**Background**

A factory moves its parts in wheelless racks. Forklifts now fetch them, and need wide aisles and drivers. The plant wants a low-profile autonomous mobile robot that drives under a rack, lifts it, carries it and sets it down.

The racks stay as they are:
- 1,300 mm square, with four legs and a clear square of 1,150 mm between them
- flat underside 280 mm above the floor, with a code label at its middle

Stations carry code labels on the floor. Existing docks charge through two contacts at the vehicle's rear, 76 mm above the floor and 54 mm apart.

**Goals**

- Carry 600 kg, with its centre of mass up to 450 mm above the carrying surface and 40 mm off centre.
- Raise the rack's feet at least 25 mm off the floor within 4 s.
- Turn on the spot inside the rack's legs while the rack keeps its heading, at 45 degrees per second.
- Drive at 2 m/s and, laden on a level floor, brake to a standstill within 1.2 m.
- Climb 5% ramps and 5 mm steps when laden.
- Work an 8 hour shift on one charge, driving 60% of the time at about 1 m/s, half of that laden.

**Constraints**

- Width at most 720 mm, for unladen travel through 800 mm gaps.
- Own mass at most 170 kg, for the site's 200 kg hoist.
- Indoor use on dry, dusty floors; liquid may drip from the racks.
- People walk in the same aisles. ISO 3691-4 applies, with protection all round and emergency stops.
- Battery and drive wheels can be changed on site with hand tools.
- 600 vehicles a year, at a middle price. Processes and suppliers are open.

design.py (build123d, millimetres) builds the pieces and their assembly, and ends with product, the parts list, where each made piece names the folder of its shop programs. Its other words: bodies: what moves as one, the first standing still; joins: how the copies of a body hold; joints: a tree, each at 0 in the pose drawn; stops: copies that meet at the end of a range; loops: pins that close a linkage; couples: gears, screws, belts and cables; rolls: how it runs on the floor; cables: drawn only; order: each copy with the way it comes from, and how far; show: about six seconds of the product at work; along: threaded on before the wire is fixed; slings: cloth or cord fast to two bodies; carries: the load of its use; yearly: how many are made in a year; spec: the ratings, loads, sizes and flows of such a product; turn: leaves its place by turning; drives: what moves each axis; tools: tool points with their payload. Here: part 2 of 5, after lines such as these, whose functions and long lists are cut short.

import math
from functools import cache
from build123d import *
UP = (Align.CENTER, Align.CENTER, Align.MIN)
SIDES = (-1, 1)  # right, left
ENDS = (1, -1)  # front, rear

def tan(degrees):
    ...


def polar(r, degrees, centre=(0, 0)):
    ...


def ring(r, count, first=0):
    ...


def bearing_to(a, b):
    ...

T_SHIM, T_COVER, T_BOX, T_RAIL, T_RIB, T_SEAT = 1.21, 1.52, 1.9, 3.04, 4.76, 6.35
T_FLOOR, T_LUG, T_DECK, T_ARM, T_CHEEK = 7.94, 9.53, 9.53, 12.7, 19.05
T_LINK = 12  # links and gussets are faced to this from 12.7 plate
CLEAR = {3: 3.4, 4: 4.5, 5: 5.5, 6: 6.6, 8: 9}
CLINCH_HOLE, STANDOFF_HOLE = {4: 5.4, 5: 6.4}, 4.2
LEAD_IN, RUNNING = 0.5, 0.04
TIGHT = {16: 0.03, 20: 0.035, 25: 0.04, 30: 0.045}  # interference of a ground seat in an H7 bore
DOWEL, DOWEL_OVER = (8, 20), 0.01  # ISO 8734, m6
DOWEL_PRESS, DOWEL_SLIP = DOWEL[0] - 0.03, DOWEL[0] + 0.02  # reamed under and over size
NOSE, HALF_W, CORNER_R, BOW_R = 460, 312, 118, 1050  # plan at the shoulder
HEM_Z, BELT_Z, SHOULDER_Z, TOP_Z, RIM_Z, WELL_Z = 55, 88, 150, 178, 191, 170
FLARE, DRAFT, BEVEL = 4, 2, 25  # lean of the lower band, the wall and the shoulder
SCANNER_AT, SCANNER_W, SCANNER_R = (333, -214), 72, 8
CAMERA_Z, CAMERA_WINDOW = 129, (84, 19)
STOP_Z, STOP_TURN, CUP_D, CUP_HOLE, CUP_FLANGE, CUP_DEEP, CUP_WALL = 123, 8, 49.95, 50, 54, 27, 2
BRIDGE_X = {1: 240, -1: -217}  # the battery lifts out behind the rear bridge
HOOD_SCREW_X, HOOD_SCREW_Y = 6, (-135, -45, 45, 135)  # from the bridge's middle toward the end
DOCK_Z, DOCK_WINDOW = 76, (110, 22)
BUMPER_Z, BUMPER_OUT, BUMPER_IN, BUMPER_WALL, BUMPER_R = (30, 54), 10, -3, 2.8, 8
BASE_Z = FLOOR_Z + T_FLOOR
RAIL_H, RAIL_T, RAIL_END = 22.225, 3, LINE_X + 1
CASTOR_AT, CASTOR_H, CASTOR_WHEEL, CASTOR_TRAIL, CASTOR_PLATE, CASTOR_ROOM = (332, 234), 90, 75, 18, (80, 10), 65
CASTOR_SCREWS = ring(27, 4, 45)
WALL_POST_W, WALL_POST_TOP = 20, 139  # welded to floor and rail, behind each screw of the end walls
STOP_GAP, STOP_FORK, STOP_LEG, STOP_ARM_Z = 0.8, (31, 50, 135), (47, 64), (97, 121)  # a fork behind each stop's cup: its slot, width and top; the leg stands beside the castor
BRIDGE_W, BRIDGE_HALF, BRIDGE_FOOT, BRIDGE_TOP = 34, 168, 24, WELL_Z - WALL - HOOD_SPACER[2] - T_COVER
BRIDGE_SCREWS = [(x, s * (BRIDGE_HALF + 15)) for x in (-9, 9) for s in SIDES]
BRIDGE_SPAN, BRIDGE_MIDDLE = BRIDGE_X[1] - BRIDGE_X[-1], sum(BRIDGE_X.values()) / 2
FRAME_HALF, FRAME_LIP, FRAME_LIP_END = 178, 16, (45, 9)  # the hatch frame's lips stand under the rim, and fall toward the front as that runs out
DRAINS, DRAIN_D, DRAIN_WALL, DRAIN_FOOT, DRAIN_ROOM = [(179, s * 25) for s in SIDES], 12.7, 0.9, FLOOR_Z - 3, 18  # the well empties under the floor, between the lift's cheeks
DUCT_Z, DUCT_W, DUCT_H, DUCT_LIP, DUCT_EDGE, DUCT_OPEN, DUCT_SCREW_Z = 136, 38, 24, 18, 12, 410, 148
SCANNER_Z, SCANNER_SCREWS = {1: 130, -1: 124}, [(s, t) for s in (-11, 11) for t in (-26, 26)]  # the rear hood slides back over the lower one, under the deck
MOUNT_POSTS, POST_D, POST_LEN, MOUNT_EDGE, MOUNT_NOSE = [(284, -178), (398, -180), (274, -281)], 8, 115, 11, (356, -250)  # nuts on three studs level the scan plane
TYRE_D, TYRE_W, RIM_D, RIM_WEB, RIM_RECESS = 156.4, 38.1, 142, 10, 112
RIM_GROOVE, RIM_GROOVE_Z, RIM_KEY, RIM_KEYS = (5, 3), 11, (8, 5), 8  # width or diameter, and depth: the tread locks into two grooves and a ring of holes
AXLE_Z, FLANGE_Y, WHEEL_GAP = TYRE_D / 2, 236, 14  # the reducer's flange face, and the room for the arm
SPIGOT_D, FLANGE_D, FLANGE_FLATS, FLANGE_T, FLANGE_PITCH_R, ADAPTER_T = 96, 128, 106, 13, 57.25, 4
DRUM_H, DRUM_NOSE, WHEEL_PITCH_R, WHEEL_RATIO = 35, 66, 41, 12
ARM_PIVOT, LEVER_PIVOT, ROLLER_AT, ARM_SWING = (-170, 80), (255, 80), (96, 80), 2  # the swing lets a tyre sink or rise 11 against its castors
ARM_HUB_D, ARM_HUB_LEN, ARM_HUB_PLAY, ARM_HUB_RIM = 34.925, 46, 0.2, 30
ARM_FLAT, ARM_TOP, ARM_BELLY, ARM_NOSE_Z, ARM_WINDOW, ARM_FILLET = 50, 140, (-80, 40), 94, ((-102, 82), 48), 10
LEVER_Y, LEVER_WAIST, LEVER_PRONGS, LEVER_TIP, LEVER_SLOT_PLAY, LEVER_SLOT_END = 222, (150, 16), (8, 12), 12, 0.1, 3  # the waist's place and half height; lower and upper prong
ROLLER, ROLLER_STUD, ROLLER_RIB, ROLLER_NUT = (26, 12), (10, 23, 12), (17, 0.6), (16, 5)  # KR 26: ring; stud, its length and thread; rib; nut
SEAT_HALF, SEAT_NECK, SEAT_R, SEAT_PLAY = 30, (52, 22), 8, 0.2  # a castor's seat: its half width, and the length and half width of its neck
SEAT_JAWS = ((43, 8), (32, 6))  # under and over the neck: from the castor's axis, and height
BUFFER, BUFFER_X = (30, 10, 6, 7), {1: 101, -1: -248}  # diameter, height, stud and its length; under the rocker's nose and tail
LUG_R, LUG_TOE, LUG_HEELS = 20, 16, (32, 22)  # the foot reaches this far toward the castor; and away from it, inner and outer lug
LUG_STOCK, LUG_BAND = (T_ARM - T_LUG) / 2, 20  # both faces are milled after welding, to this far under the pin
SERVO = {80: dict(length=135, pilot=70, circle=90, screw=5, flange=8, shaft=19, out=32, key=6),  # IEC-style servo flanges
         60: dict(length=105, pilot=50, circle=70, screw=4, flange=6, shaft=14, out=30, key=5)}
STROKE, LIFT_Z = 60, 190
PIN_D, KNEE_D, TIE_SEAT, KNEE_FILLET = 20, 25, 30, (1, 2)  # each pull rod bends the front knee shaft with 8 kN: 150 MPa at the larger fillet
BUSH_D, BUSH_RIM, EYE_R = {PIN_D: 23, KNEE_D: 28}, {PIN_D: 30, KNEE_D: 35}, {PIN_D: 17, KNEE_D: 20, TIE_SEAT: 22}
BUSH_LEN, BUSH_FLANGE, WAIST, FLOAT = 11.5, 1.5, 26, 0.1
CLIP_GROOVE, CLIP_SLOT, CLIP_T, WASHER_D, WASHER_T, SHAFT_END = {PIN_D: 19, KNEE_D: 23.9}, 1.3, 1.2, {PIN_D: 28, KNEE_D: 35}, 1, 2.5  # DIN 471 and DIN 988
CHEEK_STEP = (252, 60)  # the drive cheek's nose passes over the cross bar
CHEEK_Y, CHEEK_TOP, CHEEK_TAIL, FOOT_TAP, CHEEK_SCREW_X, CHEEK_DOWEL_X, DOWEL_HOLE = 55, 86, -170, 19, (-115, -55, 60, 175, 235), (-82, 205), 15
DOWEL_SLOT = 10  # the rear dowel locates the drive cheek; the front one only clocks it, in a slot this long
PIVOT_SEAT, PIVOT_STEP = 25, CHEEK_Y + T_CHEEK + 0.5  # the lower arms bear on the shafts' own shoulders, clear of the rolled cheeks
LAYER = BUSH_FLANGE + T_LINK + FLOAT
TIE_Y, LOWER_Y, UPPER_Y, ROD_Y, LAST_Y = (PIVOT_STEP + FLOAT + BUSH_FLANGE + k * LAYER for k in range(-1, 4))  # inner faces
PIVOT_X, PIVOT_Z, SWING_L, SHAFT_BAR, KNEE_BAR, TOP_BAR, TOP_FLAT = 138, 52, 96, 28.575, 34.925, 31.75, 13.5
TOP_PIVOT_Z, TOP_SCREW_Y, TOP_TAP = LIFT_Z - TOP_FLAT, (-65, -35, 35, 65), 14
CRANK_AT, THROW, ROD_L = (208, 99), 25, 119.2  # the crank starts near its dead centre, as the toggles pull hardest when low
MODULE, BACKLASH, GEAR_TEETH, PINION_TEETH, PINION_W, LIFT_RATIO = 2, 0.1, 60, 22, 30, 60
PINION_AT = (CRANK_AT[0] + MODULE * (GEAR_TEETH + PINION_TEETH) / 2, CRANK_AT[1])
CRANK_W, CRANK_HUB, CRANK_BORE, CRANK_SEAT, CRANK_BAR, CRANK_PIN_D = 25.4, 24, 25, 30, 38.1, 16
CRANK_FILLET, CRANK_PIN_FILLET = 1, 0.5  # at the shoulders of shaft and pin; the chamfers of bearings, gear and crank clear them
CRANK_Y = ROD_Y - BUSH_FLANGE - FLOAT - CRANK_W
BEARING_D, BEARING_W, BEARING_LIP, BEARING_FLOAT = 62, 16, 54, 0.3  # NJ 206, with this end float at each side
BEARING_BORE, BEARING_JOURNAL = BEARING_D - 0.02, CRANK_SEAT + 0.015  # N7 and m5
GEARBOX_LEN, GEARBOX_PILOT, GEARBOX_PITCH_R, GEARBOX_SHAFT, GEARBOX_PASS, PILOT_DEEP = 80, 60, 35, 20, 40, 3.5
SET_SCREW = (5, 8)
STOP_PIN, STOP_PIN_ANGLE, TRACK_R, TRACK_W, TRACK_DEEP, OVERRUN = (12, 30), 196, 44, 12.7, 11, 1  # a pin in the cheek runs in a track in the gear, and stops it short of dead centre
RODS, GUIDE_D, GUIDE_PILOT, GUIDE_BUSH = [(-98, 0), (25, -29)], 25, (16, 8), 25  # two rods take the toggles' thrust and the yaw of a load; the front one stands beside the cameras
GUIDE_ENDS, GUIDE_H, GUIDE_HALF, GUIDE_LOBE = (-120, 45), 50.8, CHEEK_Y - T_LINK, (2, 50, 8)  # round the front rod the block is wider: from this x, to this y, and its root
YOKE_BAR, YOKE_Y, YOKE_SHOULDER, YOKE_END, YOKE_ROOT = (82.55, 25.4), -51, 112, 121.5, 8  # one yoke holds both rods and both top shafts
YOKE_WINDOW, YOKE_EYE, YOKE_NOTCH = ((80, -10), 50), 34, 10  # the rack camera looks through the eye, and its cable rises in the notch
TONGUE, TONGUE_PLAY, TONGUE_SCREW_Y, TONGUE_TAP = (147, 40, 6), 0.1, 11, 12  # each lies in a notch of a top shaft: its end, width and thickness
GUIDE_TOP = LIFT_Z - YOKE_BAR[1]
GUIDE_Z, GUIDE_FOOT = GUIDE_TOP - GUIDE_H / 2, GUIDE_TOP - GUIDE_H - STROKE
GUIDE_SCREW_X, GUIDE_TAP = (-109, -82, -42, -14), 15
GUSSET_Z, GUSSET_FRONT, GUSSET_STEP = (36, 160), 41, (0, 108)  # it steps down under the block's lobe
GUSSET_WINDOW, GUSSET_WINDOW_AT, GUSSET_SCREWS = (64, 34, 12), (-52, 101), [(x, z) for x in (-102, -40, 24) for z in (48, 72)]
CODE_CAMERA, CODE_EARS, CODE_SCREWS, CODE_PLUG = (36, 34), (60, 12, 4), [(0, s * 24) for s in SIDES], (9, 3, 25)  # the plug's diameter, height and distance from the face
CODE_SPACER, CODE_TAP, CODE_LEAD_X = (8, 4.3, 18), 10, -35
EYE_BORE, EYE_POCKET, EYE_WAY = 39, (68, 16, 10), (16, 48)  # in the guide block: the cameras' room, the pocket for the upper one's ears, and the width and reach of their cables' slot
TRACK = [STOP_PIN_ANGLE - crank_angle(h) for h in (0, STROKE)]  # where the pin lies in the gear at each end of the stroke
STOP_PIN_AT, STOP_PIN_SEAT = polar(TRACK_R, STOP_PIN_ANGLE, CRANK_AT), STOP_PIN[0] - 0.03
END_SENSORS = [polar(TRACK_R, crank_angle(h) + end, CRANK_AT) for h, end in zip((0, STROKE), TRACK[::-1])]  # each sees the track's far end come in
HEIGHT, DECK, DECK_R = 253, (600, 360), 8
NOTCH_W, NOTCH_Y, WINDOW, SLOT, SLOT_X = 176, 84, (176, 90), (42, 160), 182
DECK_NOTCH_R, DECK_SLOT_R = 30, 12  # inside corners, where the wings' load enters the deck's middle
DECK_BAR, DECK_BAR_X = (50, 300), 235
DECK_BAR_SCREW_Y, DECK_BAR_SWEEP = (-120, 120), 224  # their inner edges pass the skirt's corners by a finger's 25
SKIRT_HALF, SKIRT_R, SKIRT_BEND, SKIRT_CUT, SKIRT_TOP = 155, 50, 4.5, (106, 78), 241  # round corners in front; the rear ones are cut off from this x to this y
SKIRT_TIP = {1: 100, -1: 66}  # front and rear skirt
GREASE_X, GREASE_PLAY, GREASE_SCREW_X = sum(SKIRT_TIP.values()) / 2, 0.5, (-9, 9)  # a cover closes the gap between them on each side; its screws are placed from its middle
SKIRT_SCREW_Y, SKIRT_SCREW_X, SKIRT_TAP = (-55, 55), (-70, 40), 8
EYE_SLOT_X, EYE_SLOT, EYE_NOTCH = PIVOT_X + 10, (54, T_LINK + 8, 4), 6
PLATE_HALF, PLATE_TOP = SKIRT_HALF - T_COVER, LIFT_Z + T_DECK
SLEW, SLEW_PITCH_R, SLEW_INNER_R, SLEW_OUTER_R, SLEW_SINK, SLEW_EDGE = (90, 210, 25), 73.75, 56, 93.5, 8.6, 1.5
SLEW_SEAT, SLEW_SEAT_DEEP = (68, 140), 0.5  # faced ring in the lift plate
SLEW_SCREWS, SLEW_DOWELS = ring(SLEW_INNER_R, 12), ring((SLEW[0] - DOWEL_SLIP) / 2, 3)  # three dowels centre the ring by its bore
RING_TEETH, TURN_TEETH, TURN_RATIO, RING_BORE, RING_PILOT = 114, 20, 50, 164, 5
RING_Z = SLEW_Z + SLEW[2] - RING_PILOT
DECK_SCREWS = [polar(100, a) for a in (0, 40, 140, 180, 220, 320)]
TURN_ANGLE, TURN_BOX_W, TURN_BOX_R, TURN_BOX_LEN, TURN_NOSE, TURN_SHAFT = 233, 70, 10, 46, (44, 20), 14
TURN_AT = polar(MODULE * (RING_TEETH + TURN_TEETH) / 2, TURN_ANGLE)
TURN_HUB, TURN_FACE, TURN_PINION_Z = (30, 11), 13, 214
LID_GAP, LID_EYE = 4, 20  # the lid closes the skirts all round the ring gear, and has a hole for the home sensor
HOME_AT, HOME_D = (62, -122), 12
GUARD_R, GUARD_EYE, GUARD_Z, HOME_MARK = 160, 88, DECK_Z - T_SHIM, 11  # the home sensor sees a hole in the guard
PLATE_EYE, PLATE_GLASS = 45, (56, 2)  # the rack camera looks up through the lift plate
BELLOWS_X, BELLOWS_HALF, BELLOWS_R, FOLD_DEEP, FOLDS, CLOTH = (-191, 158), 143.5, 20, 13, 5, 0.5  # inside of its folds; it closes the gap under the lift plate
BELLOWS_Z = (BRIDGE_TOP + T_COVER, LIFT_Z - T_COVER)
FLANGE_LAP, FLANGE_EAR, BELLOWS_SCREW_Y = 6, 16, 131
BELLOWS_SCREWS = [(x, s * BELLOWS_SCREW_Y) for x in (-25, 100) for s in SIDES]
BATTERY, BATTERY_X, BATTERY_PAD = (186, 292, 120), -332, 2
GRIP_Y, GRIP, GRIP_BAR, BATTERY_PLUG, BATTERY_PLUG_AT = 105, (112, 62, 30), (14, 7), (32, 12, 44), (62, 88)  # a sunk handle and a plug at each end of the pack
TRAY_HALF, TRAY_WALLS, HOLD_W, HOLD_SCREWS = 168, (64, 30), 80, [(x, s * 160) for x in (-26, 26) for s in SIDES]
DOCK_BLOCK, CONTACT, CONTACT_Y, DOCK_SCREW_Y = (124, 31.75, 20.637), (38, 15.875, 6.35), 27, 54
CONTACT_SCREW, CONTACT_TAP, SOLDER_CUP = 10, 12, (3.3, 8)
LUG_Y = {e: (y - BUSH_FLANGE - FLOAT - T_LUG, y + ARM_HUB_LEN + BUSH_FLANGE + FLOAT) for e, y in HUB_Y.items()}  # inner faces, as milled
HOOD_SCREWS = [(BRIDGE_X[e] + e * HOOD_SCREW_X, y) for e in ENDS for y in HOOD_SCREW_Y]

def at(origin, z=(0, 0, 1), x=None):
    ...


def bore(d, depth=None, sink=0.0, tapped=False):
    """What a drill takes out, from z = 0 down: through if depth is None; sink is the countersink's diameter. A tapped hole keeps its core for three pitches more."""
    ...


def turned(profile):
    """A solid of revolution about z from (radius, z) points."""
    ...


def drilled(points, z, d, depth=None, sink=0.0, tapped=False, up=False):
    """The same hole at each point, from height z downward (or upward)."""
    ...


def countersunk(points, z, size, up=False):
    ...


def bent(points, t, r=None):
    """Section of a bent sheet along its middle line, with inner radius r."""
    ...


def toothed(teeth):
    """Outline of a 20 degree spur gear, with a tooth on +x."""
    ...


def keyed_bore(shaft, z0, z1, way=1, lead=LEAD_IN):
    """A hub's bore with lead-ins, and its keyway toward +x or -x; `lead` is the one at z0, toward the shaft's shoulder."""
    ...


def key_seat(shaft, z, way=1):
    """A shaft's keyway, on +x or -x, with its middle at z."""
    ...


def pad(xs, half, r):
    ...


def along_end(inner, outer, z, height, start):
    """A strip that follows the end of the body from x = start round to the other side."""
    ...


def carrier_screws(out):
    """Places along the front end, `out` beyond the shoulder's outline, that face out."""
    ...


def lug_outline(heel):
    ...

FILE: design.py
def lug(heel):
    """Origin on the pin, with x toward the castor. Its foot keeps the plate's thickness; the milled faces lie at z = 0 and T_LUG."""
    outline = lug_outline(heel)
    with BuildPart() as plate:
        extrude(Pos(0, 0, -LUG_STOCK) * outline, amount=T_ARM, dir=(0, 0, 1))
        with Locations((0, -LUG_BAND, -LUG_STOCK), (0, -LUG_BAND, T_LUG)):
            Box(4 * heel, LUG_BAND + LUG_R + 1, LUG_STOCK, align=(Align.CENTER, Align.MIN, Align.MIN), mode=Mode.SUBTRACT)
        add(eased_bore(PIN_D, T_LUG), mode=Mode.SUBTRACT)
    return plate.part


def make_inner_lug():
    return lug(LUG_HEELS[0])


def make_outer_lug():
    return lug(LUG_HEELS[1])


WALL_POST_R = BOW_R + BUMPER_IN - RAIL_T - 0.1  # its outer face, from the centre of the bow
WALL_POST_DEEP = BOW_R + (SHOULDER_Z - CAMERA_Z) * tan(DRAFT) - WALL_POST_R
WALL_POST_TAP = at((0, CAMERA_Z - WALL_POST_DEEP * tan(DRAFT), T_FLOOR), (0, tan(DRAFT), 1))  # square to the hood's wall


def make_wall_post():
    """Built as it stands, with y up and its outer face at z = T_FLOOR."""
    with BuildPart() as post:
        with BuildSketch() as flat:
            with Locations((0, BASE_Z)):
                Rectangle(WALL_POST_W, WALL_POST_TOP - BASE_Z, align=(Align.CENTER, Align.MIN))
            fillet(flat.vertices().group_by(Axis.Y)[-1], 6)
        extrude(amount=T_FLOOR)
        add(WALL_POST_TAP * Pos(0, 0, 1) * bore(5), mode=Mode.SUBTRACT)
    return post.part


def make_stop_bracket():
    """As its stop is seen from outside, with y up. The stop's nut comes down into the slot with the hood; a blow on the button brings the cup's floor onto the fork."""
    (slot, width, top), (near, far), (low, high) = STOP_FORK, STOP_LEG, STOP_ARM_Z
    with BuildPart() as bracket:
        with BuildSketch() as flat:
            Polygon((near, BASE_Z), (far, BASE_Z), (far, high), (width / 2, high), (width / 2, top), (-width / 2, top), (-width / 2, low), (near, low), align=None)
            with Locations((0, STOP_Z)):
                Circle(slot / 2, mode=Mode.SUBTRACT)
                Rectangle(slot, top, align=(Align.CENTER, Align.MIN), mode=Mode.SUBTRACT)
            fillet([v for v in flat.vertices() if v.Y > BASE_Z + 1 and abs(v.Y - STOP_Z) > 1], 4)
        extrude(amount=T_FLOOR)
    return bracket.part


def make_bumper_rail():
    strip = along_end(BUMPER_IN - RAIL_T, BUMPER_IN, BASE_Z, RAIL_H, RAIL_END)
    with BuildPart() as rail:
        add(strip)
        add([place * bore(4, 8) for place in carrier_screws(BUMPER_IN + 1)], mode=Mode.SUBTRACT)
    return rail.part


def hat(half, foot, z0, z1, t):
    """Section of a hat whose legs' outer faces lie at +-half and whose top face lies at z1."""
    leg, low, high = half - t / 2, z0 + t / 2, z1 - t / 2
    return bent([(-half - foot, low), (-leg, low), (-leg, high), (leg, high), (leg, low), (half + foot, low)], t)


def make_bridge():
    section = hat(BRIDGE_HALF, BRIDGE_FOOT, BASE_Z, BRIDGE_TOP, T_RAIL)
    with BuildPart() as bridge:
        with BuildSketch(Plane.YZ):
            add(section)
        extrude(amount=BRIDGE_W / 2, both=True)
        add(drilled(BRIDGE_SCREWS, BASE_Z + 5, CLEAR[5]), mode=Mode.SUBTRACT)
        add(drilled([(HOOD_SCREW_X, y) for y in HOOD_SCREW_Y], WELL_Z, CLINCH_HOLE[5]), mode=Mode.SUBTRACT)
        with BuildSketch(Plane.XZ):
            with Locations((0, DUCT_SCREW_Z)):
                Circle(CLINCH_HOLE[4] / 2)
        extrude(amount=BRIDGE_HALF + 1, both=True, mode=Mode.SUBTRACT)
    return bridge.part


def make_cable_duct():
    """Its back lies on y = 0."""
    m = T_COVER / 2
    section = bent([(m, DUCT_Z + DUCT_H), (m, DUCT_Z + m), (DUCT_W - m, DUCT_Z + m), (DUCT_W - m, DUCT_Z + DUCT_LIP)], T_COVER)
    with BuildPart() as duct:
        with BuildSketch(Plane.YZ):
            add(section)
        extrude(amount=(BRIDGE_SPAN + BRIDGE_W) / 2, both=True)
        with BuildSketch(Plane.XZ):
            with GridLocations(BRIDGE_SPAN, 0, 2, 1), Locations((0, DUCT_SCREW_Z)):
                Circle(CLEAR[4] / 2)
            with Locations((0, DUCT_Z + DUCT_H)):
                RectangleRounded(DUCT_OPEN, 2 * (DUCT_H - DUCT_EDGE), 6)  # cables branch off over this edge
        extrude(amount=-T_COVER, mode=Mode.SUBTRACT)
        with BuildSketch(Plane.XZ.offset(-DUCT_W)):
            with GridLocations(BRIDGE_SPAN, 0, 2, 1), Locations((0, DUCT_Z + DUCT_LIP)):
                RectangleRounded(12, 20, 4)  # for the driver
        extrude(amount=T_COVER, mode=Mode.SUBTRACT)
    return duct.part


def make_scanner_mount():
    """Built as it lies in the front right corner."""
    with BuildPart() as mount:
        with BuildSketch():
            Polygon(MOUNT_POSTS[2], MOUNT_NOSE, MOUNT_POSTS[1], MOUNT_POSTS[0], align=None)
            offset(amount=MOUNT_EDGE)
            with Locations(*MOUNT_POSTS):
                Circle(CLEAR[POST_D] / 2, mode=Mode.SUBTRACT)
            with Locations(Location(SCANNER_AT, -45)), Locations(*SCANNER_SCREWS):
                Circle(CLEAR[4] / 2, mode=Mode.SUBTRACT)
        extrude(amount=T_SEAT)
    return mount.part


# ================================================================ drive and rockers
def landing(end):
    """The rocker's edge over its front (1) or rear (-1) buffer: it lies flat on it at the end of the swing."""
    ends = [(BUFFER_X[end] + s * (BUFFER[0] / 2 + 0.5), BASE_Z + BUFFER[1]) for s in SIDES]
    return [polar(math.dist(ARM_PIVOT, p), bearing_to(ARM_PIVOT, p) + end * ARM_SWING, ARM_PIVOT) for p in ends]


def seat_jaws(end):
    """The slotted end of a web that takes a castor's seat, from below upward."""
    (under, low), (over, high), top = *SEAT_JAWS, CASTOR_H + T_LUG + SEAT_PLAY
    points = [(under, CASTOR_H - low), (under, CASTOR_H), (SEAT_NECK[0], CASTOR_H), (SEAT_NECK[0], top), (over, top), (over, top + high)]
    return [(end * (CASTOR_AT[0] - back), z) for back, z in points]


def make_drive_arm():
    """The rocker's web, as the side view shows it."""
    (x, z), low, nose = ARM_PIVOT, AXLE_Z - FLANGE_FLATS / 2, landing(1)
    with BuildPart() as arm:
        with BuildSketch() as flat:
            Polygon(*seat_jaws(-1)[::-1], *landing(-1), (x, z - ARM_HUB_RIM), ARM_BELLY, (-ARM_FLAT, low), (ARM_FLAT, low), *nose, (nose[1][0], ARM_NOSE_Z), (ARM_FLAT, ARM_TOP),
                    (-ARM_FLAT, ARM_TOP), (x, z + ARM_HUB_RIM), align=None)
            fillet([v for v in flat.vertices() if v.X > x - 1 and math.dist((v.X, v.Y), nose[1]) > 1], ARM_FILLET)
            with Locations((0, AXLE_Z)), PolarLocations(FLANGE_PITCH_R, 4, 45):
                Circle(3, mode=Mode.SUBTRACT)
            for centre, d in ((ARM_PIVOT, ARM_HUB_D + ARM_HUB_PLAY), ARM_WINDOW):
                with Locations(centre):
                    Circle(d / 2, mode=Mode.SUBTRACT)
        extrude(amount=T_ARM)
        add([Pos(0, AXLE_Z) * eased_bore(SPIGOT_D, T_ARM), Pos(*ROLLER_AT) * eased_bore(ROLLER_STUD[0], T_ARM)], mode=Mode.SUBTRACT)
    return arm.part


LEVER_SLOT = ROLLER[0] + LEVER_SLOT_PLAY


def lever_outline(slot):
    """The front castor's lever as the side view shows it, with a fork this wide at its tail."""
    (x, z), (waist, half), roller = LEVER_PIVOT, LEVER_WAIST, ROLLER_AT[0]
    low, high = (z + s * (LEVER_SLOT / 2 + prong) for s, prong in zip(SIDES, LEVER_PRONGS))
    tip, root, heel = roller - LEVER_TIP, roller + ROLLER[0], ARM_HUB_RIM - 4
    with BuildSketch() as flat:
        Polygon((tip, high), (tip, low), (root, low), (waist, z - half), (x + heel / 2, z - heel), *seat_jaws(1), (x, z + ARM_HUB_RIM), (waist, z + half), (root, high), align=None)
        fillet([v for v in flat.vertices() if v.X < x + heel / 2 + 1], 5)
        with Locations((roller + LEVER_SLOT_END, z)):
            SlotCenterPoint((-ROLLER[0], 0), (0, 0), slot, mode=Mode.SUBTRACT)
        with Locations(LEVER_PIVOT):
            Circle((ARM_HUB_D + ARM_HUB_PLAY) / 2, mode=Mode.SUBTRACT)
    return flat.sketch


def make_castor_lever():
    outline = lever_outline(LEVER_SLOT)
    with BuildPart() as lever:
        extrude(outline, amount=T_ARM, dir=(0, 0, 1))
    return lever.part


def eased_bore(d, length, lead=LEAD_IN):
    """A through bore with a lead-in at each end."""
    r = d / 2
    return turned([(0, 0), (r + lead, 0), (r, lead), (r, length - lead), (r + lead, length), (0, length)])


def make_castor_seat():
    """Origin on the castor's axis; its neck is welded into the slot of a rocker or lever."""
    neck = SEAT_NECK[0]
    side = [(-SEAT_HALF, SEAT_HALF), (SEAT_HALF, SEAT_HALF), SEAT_NECK]
    with BuildPart() as seat:
        with BuildSketch() as flat:
            Polygon(*[(x, -y) for x, y in side], *side[::-1], align=None)
            fillet(flat.vertices().filter_by_position(Axis.X, -neck, neck - 1), SEAT_R)
        extrude(amount=T_LUG)
        add(countersunk(CASTOR_SCREWS, T_LUG, 8), mode=Mode.SUBTRACT)
    return seat.part


def make_arm_hub():
    with BuildPart() as hub:
        Cylinder(ARM_HUB_D / 2, ARM_HUB_LEN, align=UP)
        add(eased_bore(BUSH_D[PIN_D], ARM_HUB_LEN), mode=Mode.SUBTRACT)
    return hub.part


def tight(d):
    """Radius of a press seat."""
    return (d + TIGHT[d]) / 2


def running(d):
    """Radius of a journal."""
    return (d - RUNNING) / 2


def clipped_end(z, d=PIN_D):
    """Profile of a journal from its last bush at z: washer, circlip groove and chamfered end."""
    r, floor, groove = running(d), CLIP_GROOVE[d] / 2, z + WASHER_T
    end = groove + CLIP_SLOT + SHAFT_END
    return [(r, groove), (floor, groove), (floor, groove + CLIP_SLOT), (r, groove + CLIP_SLOT), (r, end - LEAD_IN), (r - LEAD_IN, end), (0, end)]


def revolved(profile):
    with BuildPart() as piece:
        with BuildSketch(Plane.XZ):
            Polygon(*profile, align=None)
        revolve(axis=Axis.Z)
    return piece.part


ARM_PIN_LEN = LUG_Y[1][1] + T_LUG - LUG_Y[1][0]
ARM_PIN = [(0, -3), (12.5, -3), (12.5, 0), (tight(PIN_D), 0), (tight(PIN_D), T_LUG - 1), (running(PIN_D), T_LUG - 0.5), *clipped_end(ARM_PIN_LEN)]
RIM_SEAT = DRUM_H - WHEEL_GAP
RIM = [(SPIGOT_D / 2 + 1, 0), (RIM_D / 2 - LEAD_IN, 0), (RIM_D / 2, LEAD_IN), (RIM_D / 2, TYRE_W - LEAD_IN), (RIM_D / 2 - LEAD_IN, TYRE_W), (RIM_RECESS / 2 + 4, TYRE_W),
       (RIM_RECESS / 2, RIM_SEAT + RIM_WEB), (DRUM_NOSE / 2 + 1, RIM_SEAT + RIM_WEB), (DRUM_NOSE / 2 + 1, RIM_SEAT), (SPIGOT_D / 2, RIM_SEAT), (SPIGOT_D / 2, 1)]


def make_arm_pin():
    return revolved(ARM_PIN)


def tube(outer, inner, length):
    with BuildPart() as sleeve:
        with BuildSketch():
            Circle(outer / 2)
            Circle(inner / 2, mode=Mode.SUBTRACT)
        extrude(amount=length)
    return sleeve.part


def tread_locks():
    """The grooves and holes in the rim that the tread fills."""
    r, (width, deep) = RIM_D / 2, RIM_GROOVE
    grooves = [Pos(0, 0, TYRE_W / 2 + s * RIM_GROOVE_Z) * turned([(r - deep, -width / 2), (r + 1, -width / 2), (r + 1, width / 2), (r - deep, width / 2)]) for s in SIDES]
    return grooves + [Rot(0, 0, 360 * k / RIM_KEYS) * at((r + 1, 0, TYRE_W / 2), (1, 0, 0)) * bore(RIM_KEY[0], RIM_KEY[1] + 1) for k in range(RIM_KEYS)]


def make_rim():
    with BuildPart() as rim:
        with BuildSketch(Plane.XZ):
            Polygon(*RIM, align=None)
        revolve(axis=Axis.Z)
        add(drilled(ring(WHEEL_PITCH_R, 8), TYRE_W, CLEAR[5]), mode=Mode.SUBTRACT)
        add(tread_locks(), mode=Mode.SUBTRACT)
    return rim.part


def make_tyre():
    crown, edge = TYRE_D / 2, TYRE_D / 2 - 0.6
    with BuildPart() as tyre:
        with BuildSketch(Plane.XZ) as section:
            with BuildLine():
                Polyline((edge, TYRE_W - LEAD_IN), (RIM_D / 2, TYRE_W - LEAD_IN), (RIM_D / 2, LEAD_IN), (edge, LEAD_IN))
                ThreePointArc((edge, LEAD_IN), (crown, TYRE_W / 2), (edge, TYRE_W - LEAD_IN))
            make_face()
            fillet(section.vertices().group_by(Axis.X)[-1], 3)
        revolve(axis=Axis.Z)
        add(tread_locks())
    return tyre.part


# ================================================================ lift
def cheek_outline(driven):
    x, z = CRANK_AT
    with BuildSketch() as flat:
        if driven:
            end, top = PINION_AT[0] + 37, z + TRACK_R + 12
            head = [(CHEEK_STEP[0], BASE_Z), CHEEK_STEP, (end, CHEEK_STEP[1]), (end, z + 42), (x + 30, top), (x - 18, top), (x - TRACK_R - 16, z + 10), (x - TRACK_R - 16, CHEEK_TOP)]
        else:
            end, top = x + 40, z + 40
            head = [(end, BASE_Z), (end, z + 18), (end - 22, top), (x - 18, top), (x - 70, CHEEK_TOP)]
        Polygon((CHEEK_TAIL, BASE_Z), *head, (CHEEK_TAIL + 30, CHEEK_TOP), (CHEEK_TAIL, PIVOT_Z + 12), align=None)
        fillet(flat.vertices().filter_by_position(Axis.Y, BASE_Z + 1, LIFT_Z), 10)
    return flat.sketch


def dowel_slot():
    """What the mill takes out, from z = 0 down, with its lead-in."""
    with BuildPart() as slot:
        with BuildSketch():
            SlotOverall(DOWEL_SLOT, DOWEL_SLIP)
        extrude(amount=-DOWEL_HOLE)
        with BuildSketch():
            SlotOverall(DOWEL_SLOT + 2 * LEAD_IN, DOWEL_SLIP + 2 * LEAD_IN)
        extrude(amount=-2 * LEAD_IN, taper=45)
    return slot.part


def cheek(driven):
    """Built as it stands, with its inner face on z = 0 and its body toward +z (right side) or -z (left side)."""
    way, outline = 1 if driven else -1, cheek_outline(driven)
    inner = lambda points, *a, **k: drilled(points, 0, *a, up=driven, **k)
    seat = turned([(0, 0), (BEARING_D / 2 + LEAD_IN, 0), (BEARING_BORE / 2, way * LEAD_IN), (BEARING_BORE / 2, way * BEARING_W), (BEARING_LIP / 2, way * BEARING_W), (BEARING_LIP / 2, way * T_CHEEK), (0, way * T_CHEEK)])
    with BuildPart() as plate:
        with BuildSketch():
            add(outline)
        extrude(amount=way * T_CHEEK)
        add(Pos(*CRANK_AT) * seat, mode=Mode.SUBTRACT)
        add(inner([(s * PIVOT_X, PIVOT_Z) for s in SIDES], PIVOT_SEAT, sink=PIVOT_SEAT + 2 * LEAD_IN), mode=Mode.SUBTRACT)
        add(countersunk(GUSSET_SCREWS, way * T_CHEEK, 8, up=not driven), mode=Mode.SUBTRACT)
        add([at((x, BASE_Z, way * T_CHEEK / 2), (0, -1, 0)) * bore(6, FOOT_TAP, tapped=True) for x in CHEEK_SCREW_X], mode=Mode.SUBTRACT)
        if driven:
            with Locations(PINION_AT):
                Cylinder(GEARBOX_PILOT / 2, PILOT_DEEP, align=UP, mode=Mode.SUBTRACT)
                Cylinder(GEARBOX_PASS / 2, T_CHEEK, align=UP, mode=Mode.SUBTRACT)
            add(countersunk(GEARBOX_SCREWS, T_CHEEK, 6), mode=Mode.SUBTRACT)
            add(inner(END_SENSORS, 8) + inner([STOP_PIN_AT], STOP_PIN_SEAT, sink=STOP_PIN[0] + 2 * LEAD_IN), mode=Mode.SUBTRACT)
            rear, front = (at((x, BASE_Z, T_CHEEK / 2), (0, -1, 0)) for x in CHEEK_DOWEL_X)
            add([rear * bore(DOWEL_SLIP, DOWEL_HOLE, DOWEL[0] + 2 * LEAD_IN), front * dowel_slot()], mode=Mode.SUBTRACT)
    return plate.part


GEARBOX_SCREWS = [polar(GEARBOX_PITCH_R, a, PINION_AT) for a in (45, 135, 225, 315)]


def make_drive_cheek():
    return cheek(True)


def make_plain_cheek():
    return cheek(False)


def link(length, eyes):
    """A waisted link with its eyes at x = 0 and x = length; each eye is its pin, its bore and the bore's lead-in."""
    with BuildPart() as bar:
        with BuildSketch() as flat:
            with Locations((length / 2, 0)):
                Rectangle(length, WAIST)
            for x, (pin, _, _) in zip((0, length), eyes):
                with Locations((x, 0)):
                    Circle(EYE_R[pin])
            fillet([v for v in flat.vertices() if abs(abs(v.Y) - WAIST / 2) < 0.01], 12)
        extrude(amount=T_LINK)
        add([Pos(x, 0) * eased_bore(d, T_LINK, lead) for x, (_, d, lead) in zip((0, length), eyes)], mode=Mode.SUBTRACT)
    return bar.part


BUSHED_EYES = [(pin, BUSH_D[pin], LEAD_IN) for pin in (KNEE_D, PIN_D)]
TIE_EYES = [(KNEE_D, KNEE_D, LEAD_IN), (TIE_SEAT, TIE_SEAT, KNEE_FILLET[0])]


def make_swing_arm():
    return link(SWING_L, BUSHED_EYES)


def make_tie_link():
    return link(2 * PIVOT_X, TIE_EYES)


def make_pull_rod():
    return link(ROD_L, BUSHED_EYES)


def both_ends(half):
    return [(r, -z) for r, z in half[::-1]] + half


def link_shaft(bar, shoulder, d, next_layer, seat=()):
    """Profile of a shaft with a journal of d at each end, from the middle outward; `seat` is the press seat between shoulder and journal."""
    return [(bar / 2, shoulder - LEAD_IN), (bar / 2 - LEAD_IN, shoulder), *(seat or [(running(d), shoulder)]), *clipped_end(next_layer - BUSH_FLANGE, d)]


def stepped_seat(seat, start, end, d):
    """A press seat with a lead-in, and the step down to a journal of d."""
    return [(tight(seat), start), (tight(seat), end - LEAD_IN), (tight(seat) - 0.3, end), (running(d), end)]


KNEE_STEP = TIE_Y + T_LINK - KNEE_FILLET[1] - 0.5  # the fillet lies inside the tie link's eye
PIVOT_SHAFT = link_shaft(SHAFT_BAR, CHEEK_Y, PIN_D, UPPER_Y, stepped_seat(PIVOT_SEAT, CHEEK_Y, PIVOT_STEP, PIN_D))
FRONT_KNEE = link_shaft(KNEE_BAR, TIE_Y, KNEE_D, LAST_Y, stepped_seat(TIE_SEAT, TIE_Y, KNEE_STEP, KNEE_D))
KNEE_ROOTS = dict(zip(((tight(TIE_SEAT), TIE_Y), (running(KNEE_D), KNEE_STEP)), KNEE_FILLET))
REAR_KNEE = link_shaft(SHAFT_BAR, TIE_Y, KNEE_D, ROD_Y, [(tight(KNEE_D), TIE_Y), (tight(KNEE_D), TIE_Y + T_LINK - 1), (running(KNEE_D), TIE_Y + T_LINK - LEAD_IN)])
TOP_SHAFT = link_shaft(TOP_BAR, UPPER_Y - BUSH_FLANGE - FLOAT, PIN_D, ROD_Y)
CRANK_END, CRANK_KEY_Z, CRANK_SHOULDER = CRANK_Y + CRANK_W - 0.5, CRANK_Y + CRANK_W / 2, CHEEK_Y - BEARING_FLOAT
CRANK_SHAFT = [(CRANK_BAR / 2, CRANK_SHOULDER - 1), (CRANK_BAR / 2 - 1, CRANK_SHOULDER), (BEARING_JOURNAL / 2, CRANK_SHOULDER), (BEARING_JOURNAL / 2, CRANK_Y - LEAD_IN), (CRANK_SEAT / 2 - LEAD_IN, CRANK_Y),
               (tight(CRANK_BORE), CRANK_Y), (tight(CRANK_BORE), CRANK_END - 1), (CRANK_BORE / 2 - LEAD_IN, CRANK_END), (0, CRANK_END)]
CRANK_PIN = [(0, 1 - CRANK_W), (CRANK_PIN_D / 2 - LEAD_IN, 1 - CRANK_W), (tight(CRANK_PIN_D), 2 - CRANK_W), (tight(CRANK_PIN_D), 0), (running(PIN_D), 0), *clipped_end(LAYER + FLOAT)]
CRANK_ROOTS = dict.fromkeys(((BEARING_JOURNAL / 2, CRANK_SHOULDER), (tight(CRANK_BORE), CRANK_Y)), CRANK_FILLET)
CRANK_PIN_ROOTS = {(tight(CRANK_PIN_D), 0): CRANK_PIN_FILLET}
PILOT_R, PILOT_TOP = GUIDE_PILOT[0] / 2 - 0.03, LIFT_Z + GUIDE_PILOT[1]  # each rod's pilot stands in a reamed hole of the lift plate
GUIDE_ROD = [(0, GUIDE_FOOT), (GUIDE_D / 2 - 1, GUIDE_FOOT), (running(GUIDE_D), GUIDE_FOOT + 2), (running(GUIDE_D), GUIDE_TOP + LEAD_IN), (tight(GUIDE_D), GUIDE_TOP + 1), (tight(GUIDE_D), LIFT_Z - LEAD_IN),
             (GUIDE_D / 2 - LEAD_IN, LIFT_Z), (PILOT_R, LIFT_Z), (PILOT_R, PILOT_TOP - LEAD_IN), (PILOT_R - LEAD_IN, PILOT_TOP), (0, PILOT_TOP)]


def make_pivot_shaft():
    return revolved(both_ends(PIVOT_SHAFT))


def make_front_knee_shaft():
    with BuildPart() as shaft:
        with BuildSketch(Plane.XZ) as section:
            Polygon(*both_ends(FRONT_KNEE), align=None)
            for root, radius in KNEE_ROOTS.items():
                fillet([v for v in section.vertices() if math.dist((v.X, abs(v.Y)), root) < 0.01], radius)
        revolve(axis=Axis.Z)
    return shaft.part


def make_rear_knee_shaft():
    return revolved(both_ends(REAR_KNEE))


def make_top_shaft():
    """The flat that bears on the lift plate faces +y."""
    with BuildPart() as shaft:
        with BuildSketch(Plane.XZ):
            Polygon(*both_ends(TOP_SHAFT), align=None)
        revolve(axis=Axis.Z)
        split(bisect_by=Plane((0, TOP_FLAT, 0), z_dir=(0, -1, 0)))
        with Locations((0, TOP_FLAT, 0)):
            Box(TOP_BAR, 2 * TONGUE[2], TONGUE[1] + TONGUE_PLAY, mode=Mode.SUBTRACT)  # notch for the yoke's tongue
        add([at((0, TOP_FLAT, z), (0, 1, 0)) * bore(8, TOP_TAP, tapped=True) for z in TOP_SCREW_Y], mode=Mode.SUBTRACT)
        add([at((0, TOP_FLAT - TONGUE[2], s * TONGUE_SCREW_Y), (0, 1, 0)) * bore(6, TONGUE_TAP, tapped=True) for s in SIDES], mode=Mode.SUBTRACT)
    return shaft.part


def make_crank_shaft():
    seats = [key_seat(CRANK_BORE, s * CRANK_KEY_Z, -1) for s in SIDES]
    with BuildPart() as shaft:
        with BuildSketch(Plane.XZ) as section:
            Polygon(*both_ends(CRANK_SHAFT), align=None)
            for root, radius in CRANK_ROOTS.items():
                fillet([v for v in section.vertices() if math.dist((v.X, abs(v.Y)), root) < 0.01], radius)
        revolve(axis=Axis.Z)
        add(seats, mode=Mode.SUBTRACT)
    return shaft.part


def make_crank_pin():
    with BuildPart() as journal:
        with BuildSketch(Plane.XZ) as section:
            Polygon(*CRANK_PIN, align=None)
            for root, radius in CRANK_PIN_ROOTS.items():
                fillet([v for v in section.vertices() if math.dist((v.X, v.Y), root) < 0.01], radius)
        revolve(axis=Axis.Z)
    return journal.part


TRACK_PLAY = math.degrees((TRACK_W - STOP_PIN[0]) / 2 / TRACK_R)
TRACK_ENDS = (TRACK[0] + TRACK_PLAY - OVERRUN, TRACK[1] - TRACK_PLAY)  # the yoke lands just before the lower one

def make_crank_gear():
    """The track for the stop pin lies in the inner face, on the side that never meshes."""
    with BuildPart() as gear:
        extrude(toothed(GEAR_TEETH), amount=CRANK_W, dir=(0, 0, 1))
        add(keyed_bore(CRANK_BORE, 0, CRANK_W, -1, CRANK_FILLET), mode=Mode.SUBTRACT)
        add(drilled([(THROW, 0)], CRANK_W, CRANK_PIN_D, sink=CRANK_PIN_D + 2 * LEAD_IN), mode=Mode.SUBTRACT)
        with BuildSketch():
            SlotArc(Edge.make_circle(TRACK_R, start_angle=TRACK_ENDS[0], end_angle=TRACK_ENDS[1]), TRACK_W)
        extrude(amount=TRACK_DEEP, dir=(0, 0, 1), mode=Mode.SUBTRACT)
    return gear.part


def crank_outline():
    with BuildSketch() as flat:
        small = CRANK_PIN_D - 1
        lean = math.degrees(math.acos((CRANK_HUB - small) / THROW))
        Circle(CRANK_HUB)
        with Locations((THROW, 0)):
            Circle(small)
        Polygon(polar(CRANK_HUB, -lean), polar(small, -lean, (THROW, 0)), polar(small, lean, (THROW, 0)), polar(CRANK_HUB, lean), align=None)
    return flat.sketch


def make_crank():
    outline = crank_outline()
    with BuildPart() as crank:
        extrude(outline, amount=CRANK_W, dir=(0, 0, 1))
        add(keyed_bore(CRANK_BORE, 0, CRANK_W, -1, CRANK_FILLET), mode=Mode.SUBTRACT)
        add(drilled([(THROW, 0)], CRANK_W, CRANK_PIN_D, sink=CRANK_PIN_D + 2 * LEAD_IN), mode=Mode.SUBTRACT)
        with Locations(at((0, 0, CRANK_W / 2), (-1, 0, 0))):
            Cylinder(SET_SCREW[0] / 2, CRANK_HUB, align=UP, mode=Mode.SUBTRACT)  # set screw over the key
    return crank.part


def make_lift_pinion():
    with BuildPart() as pinion:
        extrude(toothed(PINION_TEETH), amount=PINION_W, dir=(0, 0, 1))
        add(keyed_bore(GEARBOX_SHAFT, 0, PINION_W), mode=Mode.SUBTRACT)
    return pinion.part


def gusset_outline():
    (low, top), back, (x, z) = GUSSET_Z, GUIDE_ENDS[0], GUSSET_STEP
    with BuildSketch() as flat:
        Polygon((back, low), (GUSSET_FRONT, low), (GUSSET_FRONT, z), (x, z), (x, top), (back, top), align=None)
        fillet(flat.vertices(), 5)
        with Locations(GUSSET_WINDOW_AT):
            RectangleRounded(*GUSSET_WINDOW, mode=Mode.SUBTRACT)
    return flat.sketch


def gusset(hand):
    """Built lying flat, with the face that lies on its cheek on z = 0; hand is 1 on the right side and -1 on the left."""
    outline = gusset_outline()
    with BuildPart() as plate:
        extrude(outline, amount=T_LINK, dir=(0, 0, -hand))
        add(drilled(GUSSET_SCREWS, 0, 8, up=hand < 0), mode=Mode.SUBTRACT)
        add(countersunk([(x, GUIDE_Z) for x in GUIDE_SCREW_X], 0, 8, up=hand < 0), mode=Mode.SUBTRACT)
    return plate.part


def make_gusset_right():
    return gusset(1)


def make_gusset_left():
    return gusset(-1)


def guide_outline():
    (back, front), (start, wide, root) = GUIDE_ENDS, GUIDE_LOBE
    with BuildSketch() as flat:
        Polygon((back, -GUIDE_HALF), (start, -GUIDE_HALF), (start + wide - GUIDE_HALF, -wide), (front, -wide), (front, GUIDE_HALF), (back, GUIDE_HALF), align=None)
        fillet(flat.vertices().filter_by_position(Axis.X, start - 1, start + 1), root)
    return flat.sketch


def make_guide_block():
    """Built as it stands, with its underside on z = 0. The rack camera sinks into it as the lift comes down."""
    outline, (width, reach) = guide_outline(), EYE_WAY
    with BuildPart() as block:
        extrude(outline, amount=GUIDE_H, dir=(0, 0, 1))
        with BuildSketch():
            Circle(EYE_BORE / 2)
            with Locations((-reach / 2, 0)):
                SlotOverall(reach, width)
        extrude(amount=GUIDE_H, mode=Mode.SUBTRACT)
        with BuildSketch(Plane.XY.offset(GUIDE_H)):
            SlotOverall(*EYE_POCKET[:2], rotation=90)
        extrude(amount=-EYE_POCKET[2], mode=Mode.SUBTRACT)
        add([Pos(*rod) * eased_bore(BUSH_D[GUIDE_D], GUIDE_H) for rod in RODS], mode=Mode.SUBTRACT)
        add([at((x, s * GUIDE_HALF, GUIDE_H / 2), (0, s, 0)) * bore(8, GUIDE_TAP, tapped=True) for x in GUIDE_SCREW_X for s in SIDES], mode=Mode.SUBTRACT)
        add(drilled(CODE_SCREWS, 0, 4, CODE_TAP, tapped=True, up=True), mode=Mode.SUBTRACT)
    return block.part


TONGUE_SCREWS = [(e * PIVOT_X, s * TONGUE_SCREW_Y) for e in ENDS for s in SIDES]


def make_guide_yoke():
    """Built as it stands, with its underside on z = 0. It sets both top shafts under their screws, with the flats up, before the lift plate comes onto the rods' pilots."""
    (width, high), (end, narrow, thin) = YOKE_BAR, TONGUE
    with BuildPart() as yoke:
        with BuildSketch() as flat:
            with Locations((0, YOKE_Y)):
                Rectangle(2 * YOKE_SHOULDER, width, align=(Align.CENTER, Align.MIN))
            Rectangle(2 * end, narrow)
            fillet([v for v in flat.vertices() if math.dist((abs(v.X), abs(v.Y)), (YOKE_SHOULDER, narrow / 2)) < 0.01], YOKE_ROOT)
            for centre, d in (((0, 0), YOKE_EYE), YOKE_WINDOW):
                with Locations(centre):
                    Circle(d / 2, mode=Mode.SUBTRACT)
            with Locations((CODE_LEAD_X, width / 2)):
                SlotCenterToCenter(width, YOKE_NOTCH, rotation=90, mode=Mode.SUBTRACT)
        extrude(amount=high)
        with GridLocations(YOKE_END + end, 0, 2, 1):
            Box(end - YOKE_END, width, high - thin, align=UP, mode=Mode.SUBTRACT)
        add([Pos(*rod) * eased_bore(GUIDE_D, high) for rod in RODS], mode=Mode.SUBTRACT)
        add(countersunk(TONGUE_SCREWS, high, 6) + drilled(CODE_SCREWS, 0, 4, CODE_TAP, tapped=True, up=True), mode=Mode.SUBTRACT)
    return yoke.part


def make_guide_rod():
    return revolved(GUIDE_ROD)


# ================================================================ turntable and deck
PLATE_SUNK = {8: [(s * PIVOT_X, y) for s in SIDES for y in TOP_SCREW_Y], 5: [polar(SERVO[60]["circle"] / 2, a, TURN_AT) for a in (45, 135, 225, 315)]}
SKIRT_SCREWS = [*[((e * PLATE_HALF, y), (e, 0, 0)) for e in SIDES for y in SKIRT_SCREW_Y], *[((x, s * PLATE_HALF), (0, s, 0)) for s in SIDES for x in SKIRT_SCREW_X],
                *[((GREASE_X + x, s * PLATE_HALF), (0, s, 0)) for s in SIDES for x in GREASE_SCREW_X]]  # the last four hold the grease covers


def skirt_outline(inset=0.0):
    half, (x, y) = SKIRT_HALF, SKIRT_CUT
    with BuildSketch() as outline:
        Polygon((half, -half), (half, half), (-x, half), (-half, y), (-half, -y), (-x, -half), align=None)
        fillet(outline.vertices().filter_by_position(Axis.X, -half, 0), SKIRT_BEND)
        fillet(outline.vertices().group_by(Axis.X)[-1], SKIRT_R)
        if inset:
            offset(amount=-inset)
    return outline.sketch


def make_lift_plate():
    outline = skirt_outline(T_COVER)
    with BuildPart() as plate:
        with BuildSketch():
            add(outline)
            with GridLocations(2 * EYE_SLOT_X, 2 * UPPER_Y + T_LINK, 2, 2):
                RectangleRounded(*EYE_SLOT, mode=Mode.SUBTRACT)  # the upper arms' eyes rise into these
            for d, points in ((4, BELLOWS_SCREWS), (DOWEL_PRESS, SLEW_DOWELS), (PLATE_EYE, [(0, 0)]), (HOME_D + 0.5, [HOME_AT])):
                with Locations(*points):
                    Circle(d / 2, mode=Mode.SUBTRACT)
        extrude(amount=T_DECK)
        with BuildSketch(Plane.XY.offset(T_DECK)):
            Circle(SLEW_SEAT[1] / 2)
            Circle(SLEW_SEAT[0] / 2, mode=Mode.SUBTRACT)
        extrude(amount=-SLEW_SEAT_DEEP, mode=Mode.SUBTRACT)
        for d, points in ((TURN_NOSE[0], [TURN_AT]), (GUIDE_PILOT[0], RODS)):
            add(drilled(points, 0, d, sink=d + 2 * LEAD_IN, up=True), mode=Mode.SUBTRACT)
        for size, points in PLATE_SUNK.items():
            add(countersunk(points, T_DECK, size), mode=Mode.SUBTRACT)
        add(countersunk(SLEW_SCREWS, 0, 8, up=True), mode=Mode.SUBTRACT)
        add([at((*point, T_DECK / 2), way) * bore(4, SKIRT_TAP, tapped=True) for point, way in SKIRT_SCREWS], mode=Mode.SUBTRACT)
    return plate.part


def bellows_outline(out=0.0):
    return pad((BELLOWS_X[0] - out, BELLOWS_X[1] + out), BELLOWS_HALF + out, BELLOWS_R + out)


def make_bellows_flange():
    """Screwed under the lift plate; the bellows' upper cuff is bonded to it."""
    outside, inside = bellows_outline(FOLD_DEEP), skirt_outline(FLANGE_LAP)
    with BuildPart() as flange:
        with BuildSketch():
            add(outside)
            add(inside, mode=Mode.SUBTRACT)
            with GridLocations(2 * PIVOT_X, 2 * UPPER_Y + T_LINK, 2, 2):
                RectangleRounded(2 * EYE_R[PIN_D] - 4, EYE_SLOT[1], 2, mode=Mode.SUBTRACT)  # for the upper arms' eyes
            with Locations((-PIVOT_X, 0)):
                Rectangle(TOP_BAR - 9, 2 * UPPER_Y, mode=Mode.SUBTRACT)  # for the rear top shaft
            with Locations(TURN_AT):
                RectangleRounded(TURN_BOX_W + 2, TURN_BOX_W + 2, TURN_BOX_R + 1, mode=Mode.SUBTRACT)
            with Locations(*[Location((x, y), 180 * (y < 0)) for x, y in BELLOWS_SCREWS]):
                Rectangle(FLANGE_EAR, BELLOWS_HALF + FOLD_DEEP / 2 - BELLOWS_SCREW_Y, align=(Align.CENTER, Align.MIN))
                Circle(FLANGE_EAR / 2)
                Circle(CLEAR[4] / 2, mode=Mode.SUBTRACT)
        extrude(amount=T_COVER)
    return flange.part


def make_hatch_frame():
    """A tray round the lift, with its underside on z = 0. It carries the bellows' lower cuff, and the hoods' screws clamp it to the bridges; its lips keep it up against the gasket."""
    back, front = (BRIDGE_X[e] + e * BRIDGE_W / 2 for e in SIDES)
    y, z, (run, low), inside = FRAME_HALF - T_COVER / 2, T_COVER / 2, FRAME_LIP_END, bellows_outline()
    section = bent([(-y, FRAME_LIP), (-y, z), (y, z), (y, FRAME_LIP)], T_COVER)
    with BuildPart() as frame:
        with BuildSketch(Plane.YZ.offset(back)):
            add(section)
        extrude(amount=front - back)
        with BuildSketch(Plane.XZ):
            Polygon((front - run, FRAME_LIP), (front, low), (front, FRAME_LIP), align=None)
        extrude(amount=FRAME_HALF, both=True, mode=Mode.SUBTRACT)
        with BuildSketch():
            add(inside)
            for d, points in ((CLEAR[6], HOOD_SCREWS), (DRAIN_D + 0.1, DRAINS)):
                with Locations(*points):
                    Circle(d / 2)
        extrude(amount=T_COVER, mode=Mode.SUBTRACT)
    return frame.part


DRAIN_LEN = BELLOWS_Z[0] - DRAIN_FOOT


def make_drain_tube():
    return tube(DRAIN_D, DRAIN_D - 2 * DRAIN_WALL, DRAIN_LEN)


def make_bearing_shim():
    with BuildPart() as shim:
        with BuildSketch():
            Circle(SLEW_PITCH_R - 6)
            Circle(SLEW[0] / 2 + 0.5, mode=Mode.SUBTRACT)
            with Locations(*SLEW_SCREWS):
                Circle(CLEAR[8] / 2, mode=Mode.SUBTRACT)
        extrude(amount=T_BOX)
    return shim.part


RING_H = GUARD_Z - RING_Z
RING_TAPS = ring(SLEW_OUTER_R, 6, 30) + DECK_SCREWS
RING_INSIDE = [(0, 0), (SLEW[1] / 2 + LEAD_IN, 0), ((SLEW[1] + RUNNING) / 2, LEAD_IN), ((SLEW[1] + RUNNING) / 2, RING_PILOT), (RING_BORE / 2 + LEAD_IN, RING_PILOT),  # a pilot centres it on the slewing ring
               (RING_BORE / 2, RING_PILOT + LEAD_IN), (RING_BORE / 2, RING_H - LEAD_IN), (RING_BORE / 2 + LEAD_IN, RING_H), (0, RING_H)]


def make_ring_gear():
    with BuildPart() as gear:
        extrude(toothed(RING_TEETH), amount=RING_H, dir=(0, 0, 1))
        add(turned(RING_INSIDE), mode=Mode.SUBTRACT)
        add(drilled(RING_TAPS, RING_H, 8), mode=Mode.SUBTRACT)
    return gear.part


def make_gear_guard():
    with BuildPart() as guard:
        with BuildSketch():
            Circle(GUARD_R)
            Circle(GUARD_EYE / 2, mode=Mode.SUBTRACT)
            with Locations(*DECK_SCREWS):
                Circle(CLEAR[8] / 2, mode=Mode.SUBTRACT)
            with Locations(HOME_AT):
                Circle(HOME_MARK / 2, mode=Mode.SUBTRACT)
        extrude(amount=T_SHIM)
    return guard.part


def make_turn_pinion():
    with BuildPart() as pinion:
        Cylinder(TURN_HUB[0] / 2, TURN_HUB[1], align=UP)
        extrude(Pos(0, 0, TURN_HUB[1]) * toothed(TURN_TEETH), amount=TURN_FACE, dir=(0, 0, 1))
        add(keyed_bore(TURN_SHAFT, 0, TURN_HUB[1] + TURN_FACE), mode=Mode.SUBTRACT)
        with Locations(at((0, 0, TURN_HUB[1] / 2), (-1, 0, 0))):
            Cylinder(SET_SCREW[0] / 2, TURN_HUB[0], align=UP, mode=Mode.SUBTRACT)  # set screw
    return pinion.part


def skirt(end):
    """The front (1) or rear (-1) skirt, built as it stands; the gap between them lets a grease gun in once its cover is off."""
    outside, inside = skirt_outline(), skirt_outline(T_COVER)
    across = Vector(SKIRT_HALF - SKIRT_CUT[1], SKIRT_HALF - SKIRT_CUT[0]).normalized()  # square to a cut corner
    with BuildPart() as band:
        with BuildSketch(Plane.XY.offset(LIFT_Z)):
            add(outside)
            add(inside, mode=Mode.SUBTRACT)
        extrude(amount=SKIRT_TOP - LIFT_Z)
        split(bisect_by=Plane((SKIRT_TIP[end], 0, 0), z_dir=(end, 0, 0)))
        with Locations(*[at((*point, LIFT_Z + T_DECK / 2), way) for point, way in SKIRT_SCREWS]):
            Cylinder(CLEAR[4] / 2, 10, mode=Mode.SUBTRACT)
        if end < 0:
            with Locations(*[at((-PIVOT_X, s * (UPPER_Y + T_LINK / 2), LIFT_Z), (-across.X, s * across.Y, 0), (0, 0, 1)) for s in SIDES]):
                Box(2 * EYE_NOTCH, 2 * EYE_R[PIN_D] - 4, 20, mode=Mode.SUBTRACT)  # over the upper arms' eyes
    return band.part


def make_front_skirt():
    return skirt(1)


def make_rear_skirt():
    return skirt(-1)


def make_grease_cover():
    """Flush with the skirts, so that no finger reaches the ring gear. The middle of its foot is the origin, with y up and its inner face on z = 0."""
    with BuildPart() as cover:
        with BuildSketch():
            Rectangle(SKIRT_TIP[1] - SKIRT_TIP[-1] - 2 * GREASE_PLAY, SKIRT_TOP - LIFT_Z, align=(Align.CENTER, Align.MIN))
            with Locations(*[(x, T_DECK / 2) for x in GREASE_SCREW_X]):
                Circle(CLEAR[4] / 2, mode=Mode.SUBTRACT)
        extrude(amount=T_COVER)
    return cover.part


def make_skirt_lid():
    """Flush with both skirts and in all four corners, so that the turning deck passes over no pocket."""
    outline = skirt_outline(T_COVER)
    with BuildPart() as lid:
        with BuildSketch():
            add(outline)
            Circle(MODULE * (RING_TEETH + 2) / 2 + LID_GAP, mode=Mode.SUBTRACT)
            with Locations(HOME_AT):
                Circle(LID_EYE / 2, mode=Mode.SUBTRACT)
        extrude(amount=T_COVER)
    return lid.part


BAR_SCREWS = [(s * DECK_BAR_X, y) for s in SIDES for y in DECK_BAR_SCREW_Y]


def make_deck():
    with BuildPart() as deck:
        with BuildSketch() as flat:
            Rectangle(*DECK)
            with GridLocations(0, 2 * NOTCH_Y + DECK[1], 1, 2):
                RectangleRounded(NOTCH_W, DECK[1], DECK_NOTCH_R, mode=Mode.SUBTRACT)
            rows = flat.vertices().group_by(Axis.Y)
            fillet(rows[0] + rows[-1], DECK_R)
            RectangleRounded(*WINDOW, DECK_R, mode=Mode.SUBTRACT)
            with GridLocations(2 * SLOT_X, 0, 2, 1):
                RectangleRounded(*SLOT, DECK_SLOT_R, mode=Mode.SUBTRACT)
        extrude(amount=T_DECK)
        add(countersunk(DECK_SCREWS + BAR_SCREWS, T_DECK, 8), mode=Mode.SUBTRACT)
    return deck.part


def make_deck_bar():
    with BuildPart() as bar:
        with BuildSketch():
            RectangleRounded(*DECK_BAR, 5)
            with Locations((-DECK_BAR_X, 0)):
                Circle(DECK_BAR_SWEEP, mode=Mode.SUBTRACT)
            with Locations(*[(0, y) for y in DECK_BAR_SCREW_Y]):
                Circle(4, mode=Mode.SUBTRACT)
        extrude(amount=T_DECK)
    return bar.part


# ================================================================ electrics
TRAY_X = BATTERY[0] / 2 + T_BOX + 0.5  # inner faces of its walls, clear of the bends
BATTERY_Z = BASE_Z + T_BOX
DOCK_X = BATTERY_X - TRAY_X - T_BOX


def make_battery_tray():
    """Built as it stands, about x = 0; the tall wall carries the charge block."""
    x, z = TRAY_X + T_BOX / 2, BASE_Z + T_BOX / 2
    section = bent([(-x, BASE_Z + TRAY_WALLS[0]), (-x, z), (x, z), (x, BASE_Z + TRAY_WALLS[1])], T_BOX)
    with BuildPart() as tray:
        with BuildSketch(Plane.XZ):
            add(section)
        extrude(amount=TRAY_HALF, both=True)
        add(drilled(HOLD_SCREWS, BATTERY_Z, CLEAR[5]), mode=Mode.SUBTRACT)
        with Locations(*[at((-x, s * DOCK_SCREW_Y, DOCK_Z), (1, 0, 0)) for s in SIDES]):
            Cylinder(CLINCH_HOLE[4] / 2, 5, mode=Mode.SUBTRACT)
    return tray.part


def make_battery_strap():
    half = BATTERY[1] / 2 + T_BOX + 0.5
    section = hat(half, TRAY_HALF - half, BATTERY_Z, BATTERY_Z + BATTERY[2] + BATTERY_PAD + T_BOX, T_BOX)
    with BuildPart() as strap:
        with BuildSketch(Plane.YZ):
            add(section)
        extrude(amount=HOLD_W / 2, both=True)
        add(drilled(HOLD_SCREWS, BATTERY_Z + 5, CLEAR[5]), mode=Mode.SUBTRACT)
    return strap.part


def make_battery_pad():
    with BuildPart() as sheet:
        with BuildSketch():
            RectangleRounded(HOLD_W - 10, 2 * GRIP_Y - GRIP[1] - 8, 5)
        extrude(amount=BATTERY_PAD + 1)  # squeezed by a third
    return sheet.part


CONTACT_SCREWS = [(s * CONTACT_Y + x, 0) for s in SIDES for x in (-CONTACT_SCREW, CONTACT_SCREW)]


def make_charge_block():
    with BuildPart() as block:
        Box(*DOCK_BLOCK, align=UP)
        add(drilled([(s * DOCK_SCREW_Y, 0) for s in SIDES], DOCK_BLOCK[2], CLEAR[4]), mode=Mode.SUBTRACT)
        add(drilled(CONTACT_SCREWS, DOCK_BLOCK[2], 4, CONTACT_TAP, tapped=True), mode=Mode.SUBTRACT)
    return block.part


def make_charge_contact():
    with BuildPart() as contact:
        Box(*CONTACT, align=UP)
        add(countersunk([(s * CONTACT_SCREW, 0) for s in SIDES], CONTACT[2], 4), mode=Mode.SUBTRACT)
        add(at((0, -CONTACT[1] / 2, CONTACT[2] / 2), (0, -1, 0)) * bore(*SOLDER_CUP), mode=Mode.SUBTRACT)  # its lead is soldered in here
    return contact.part
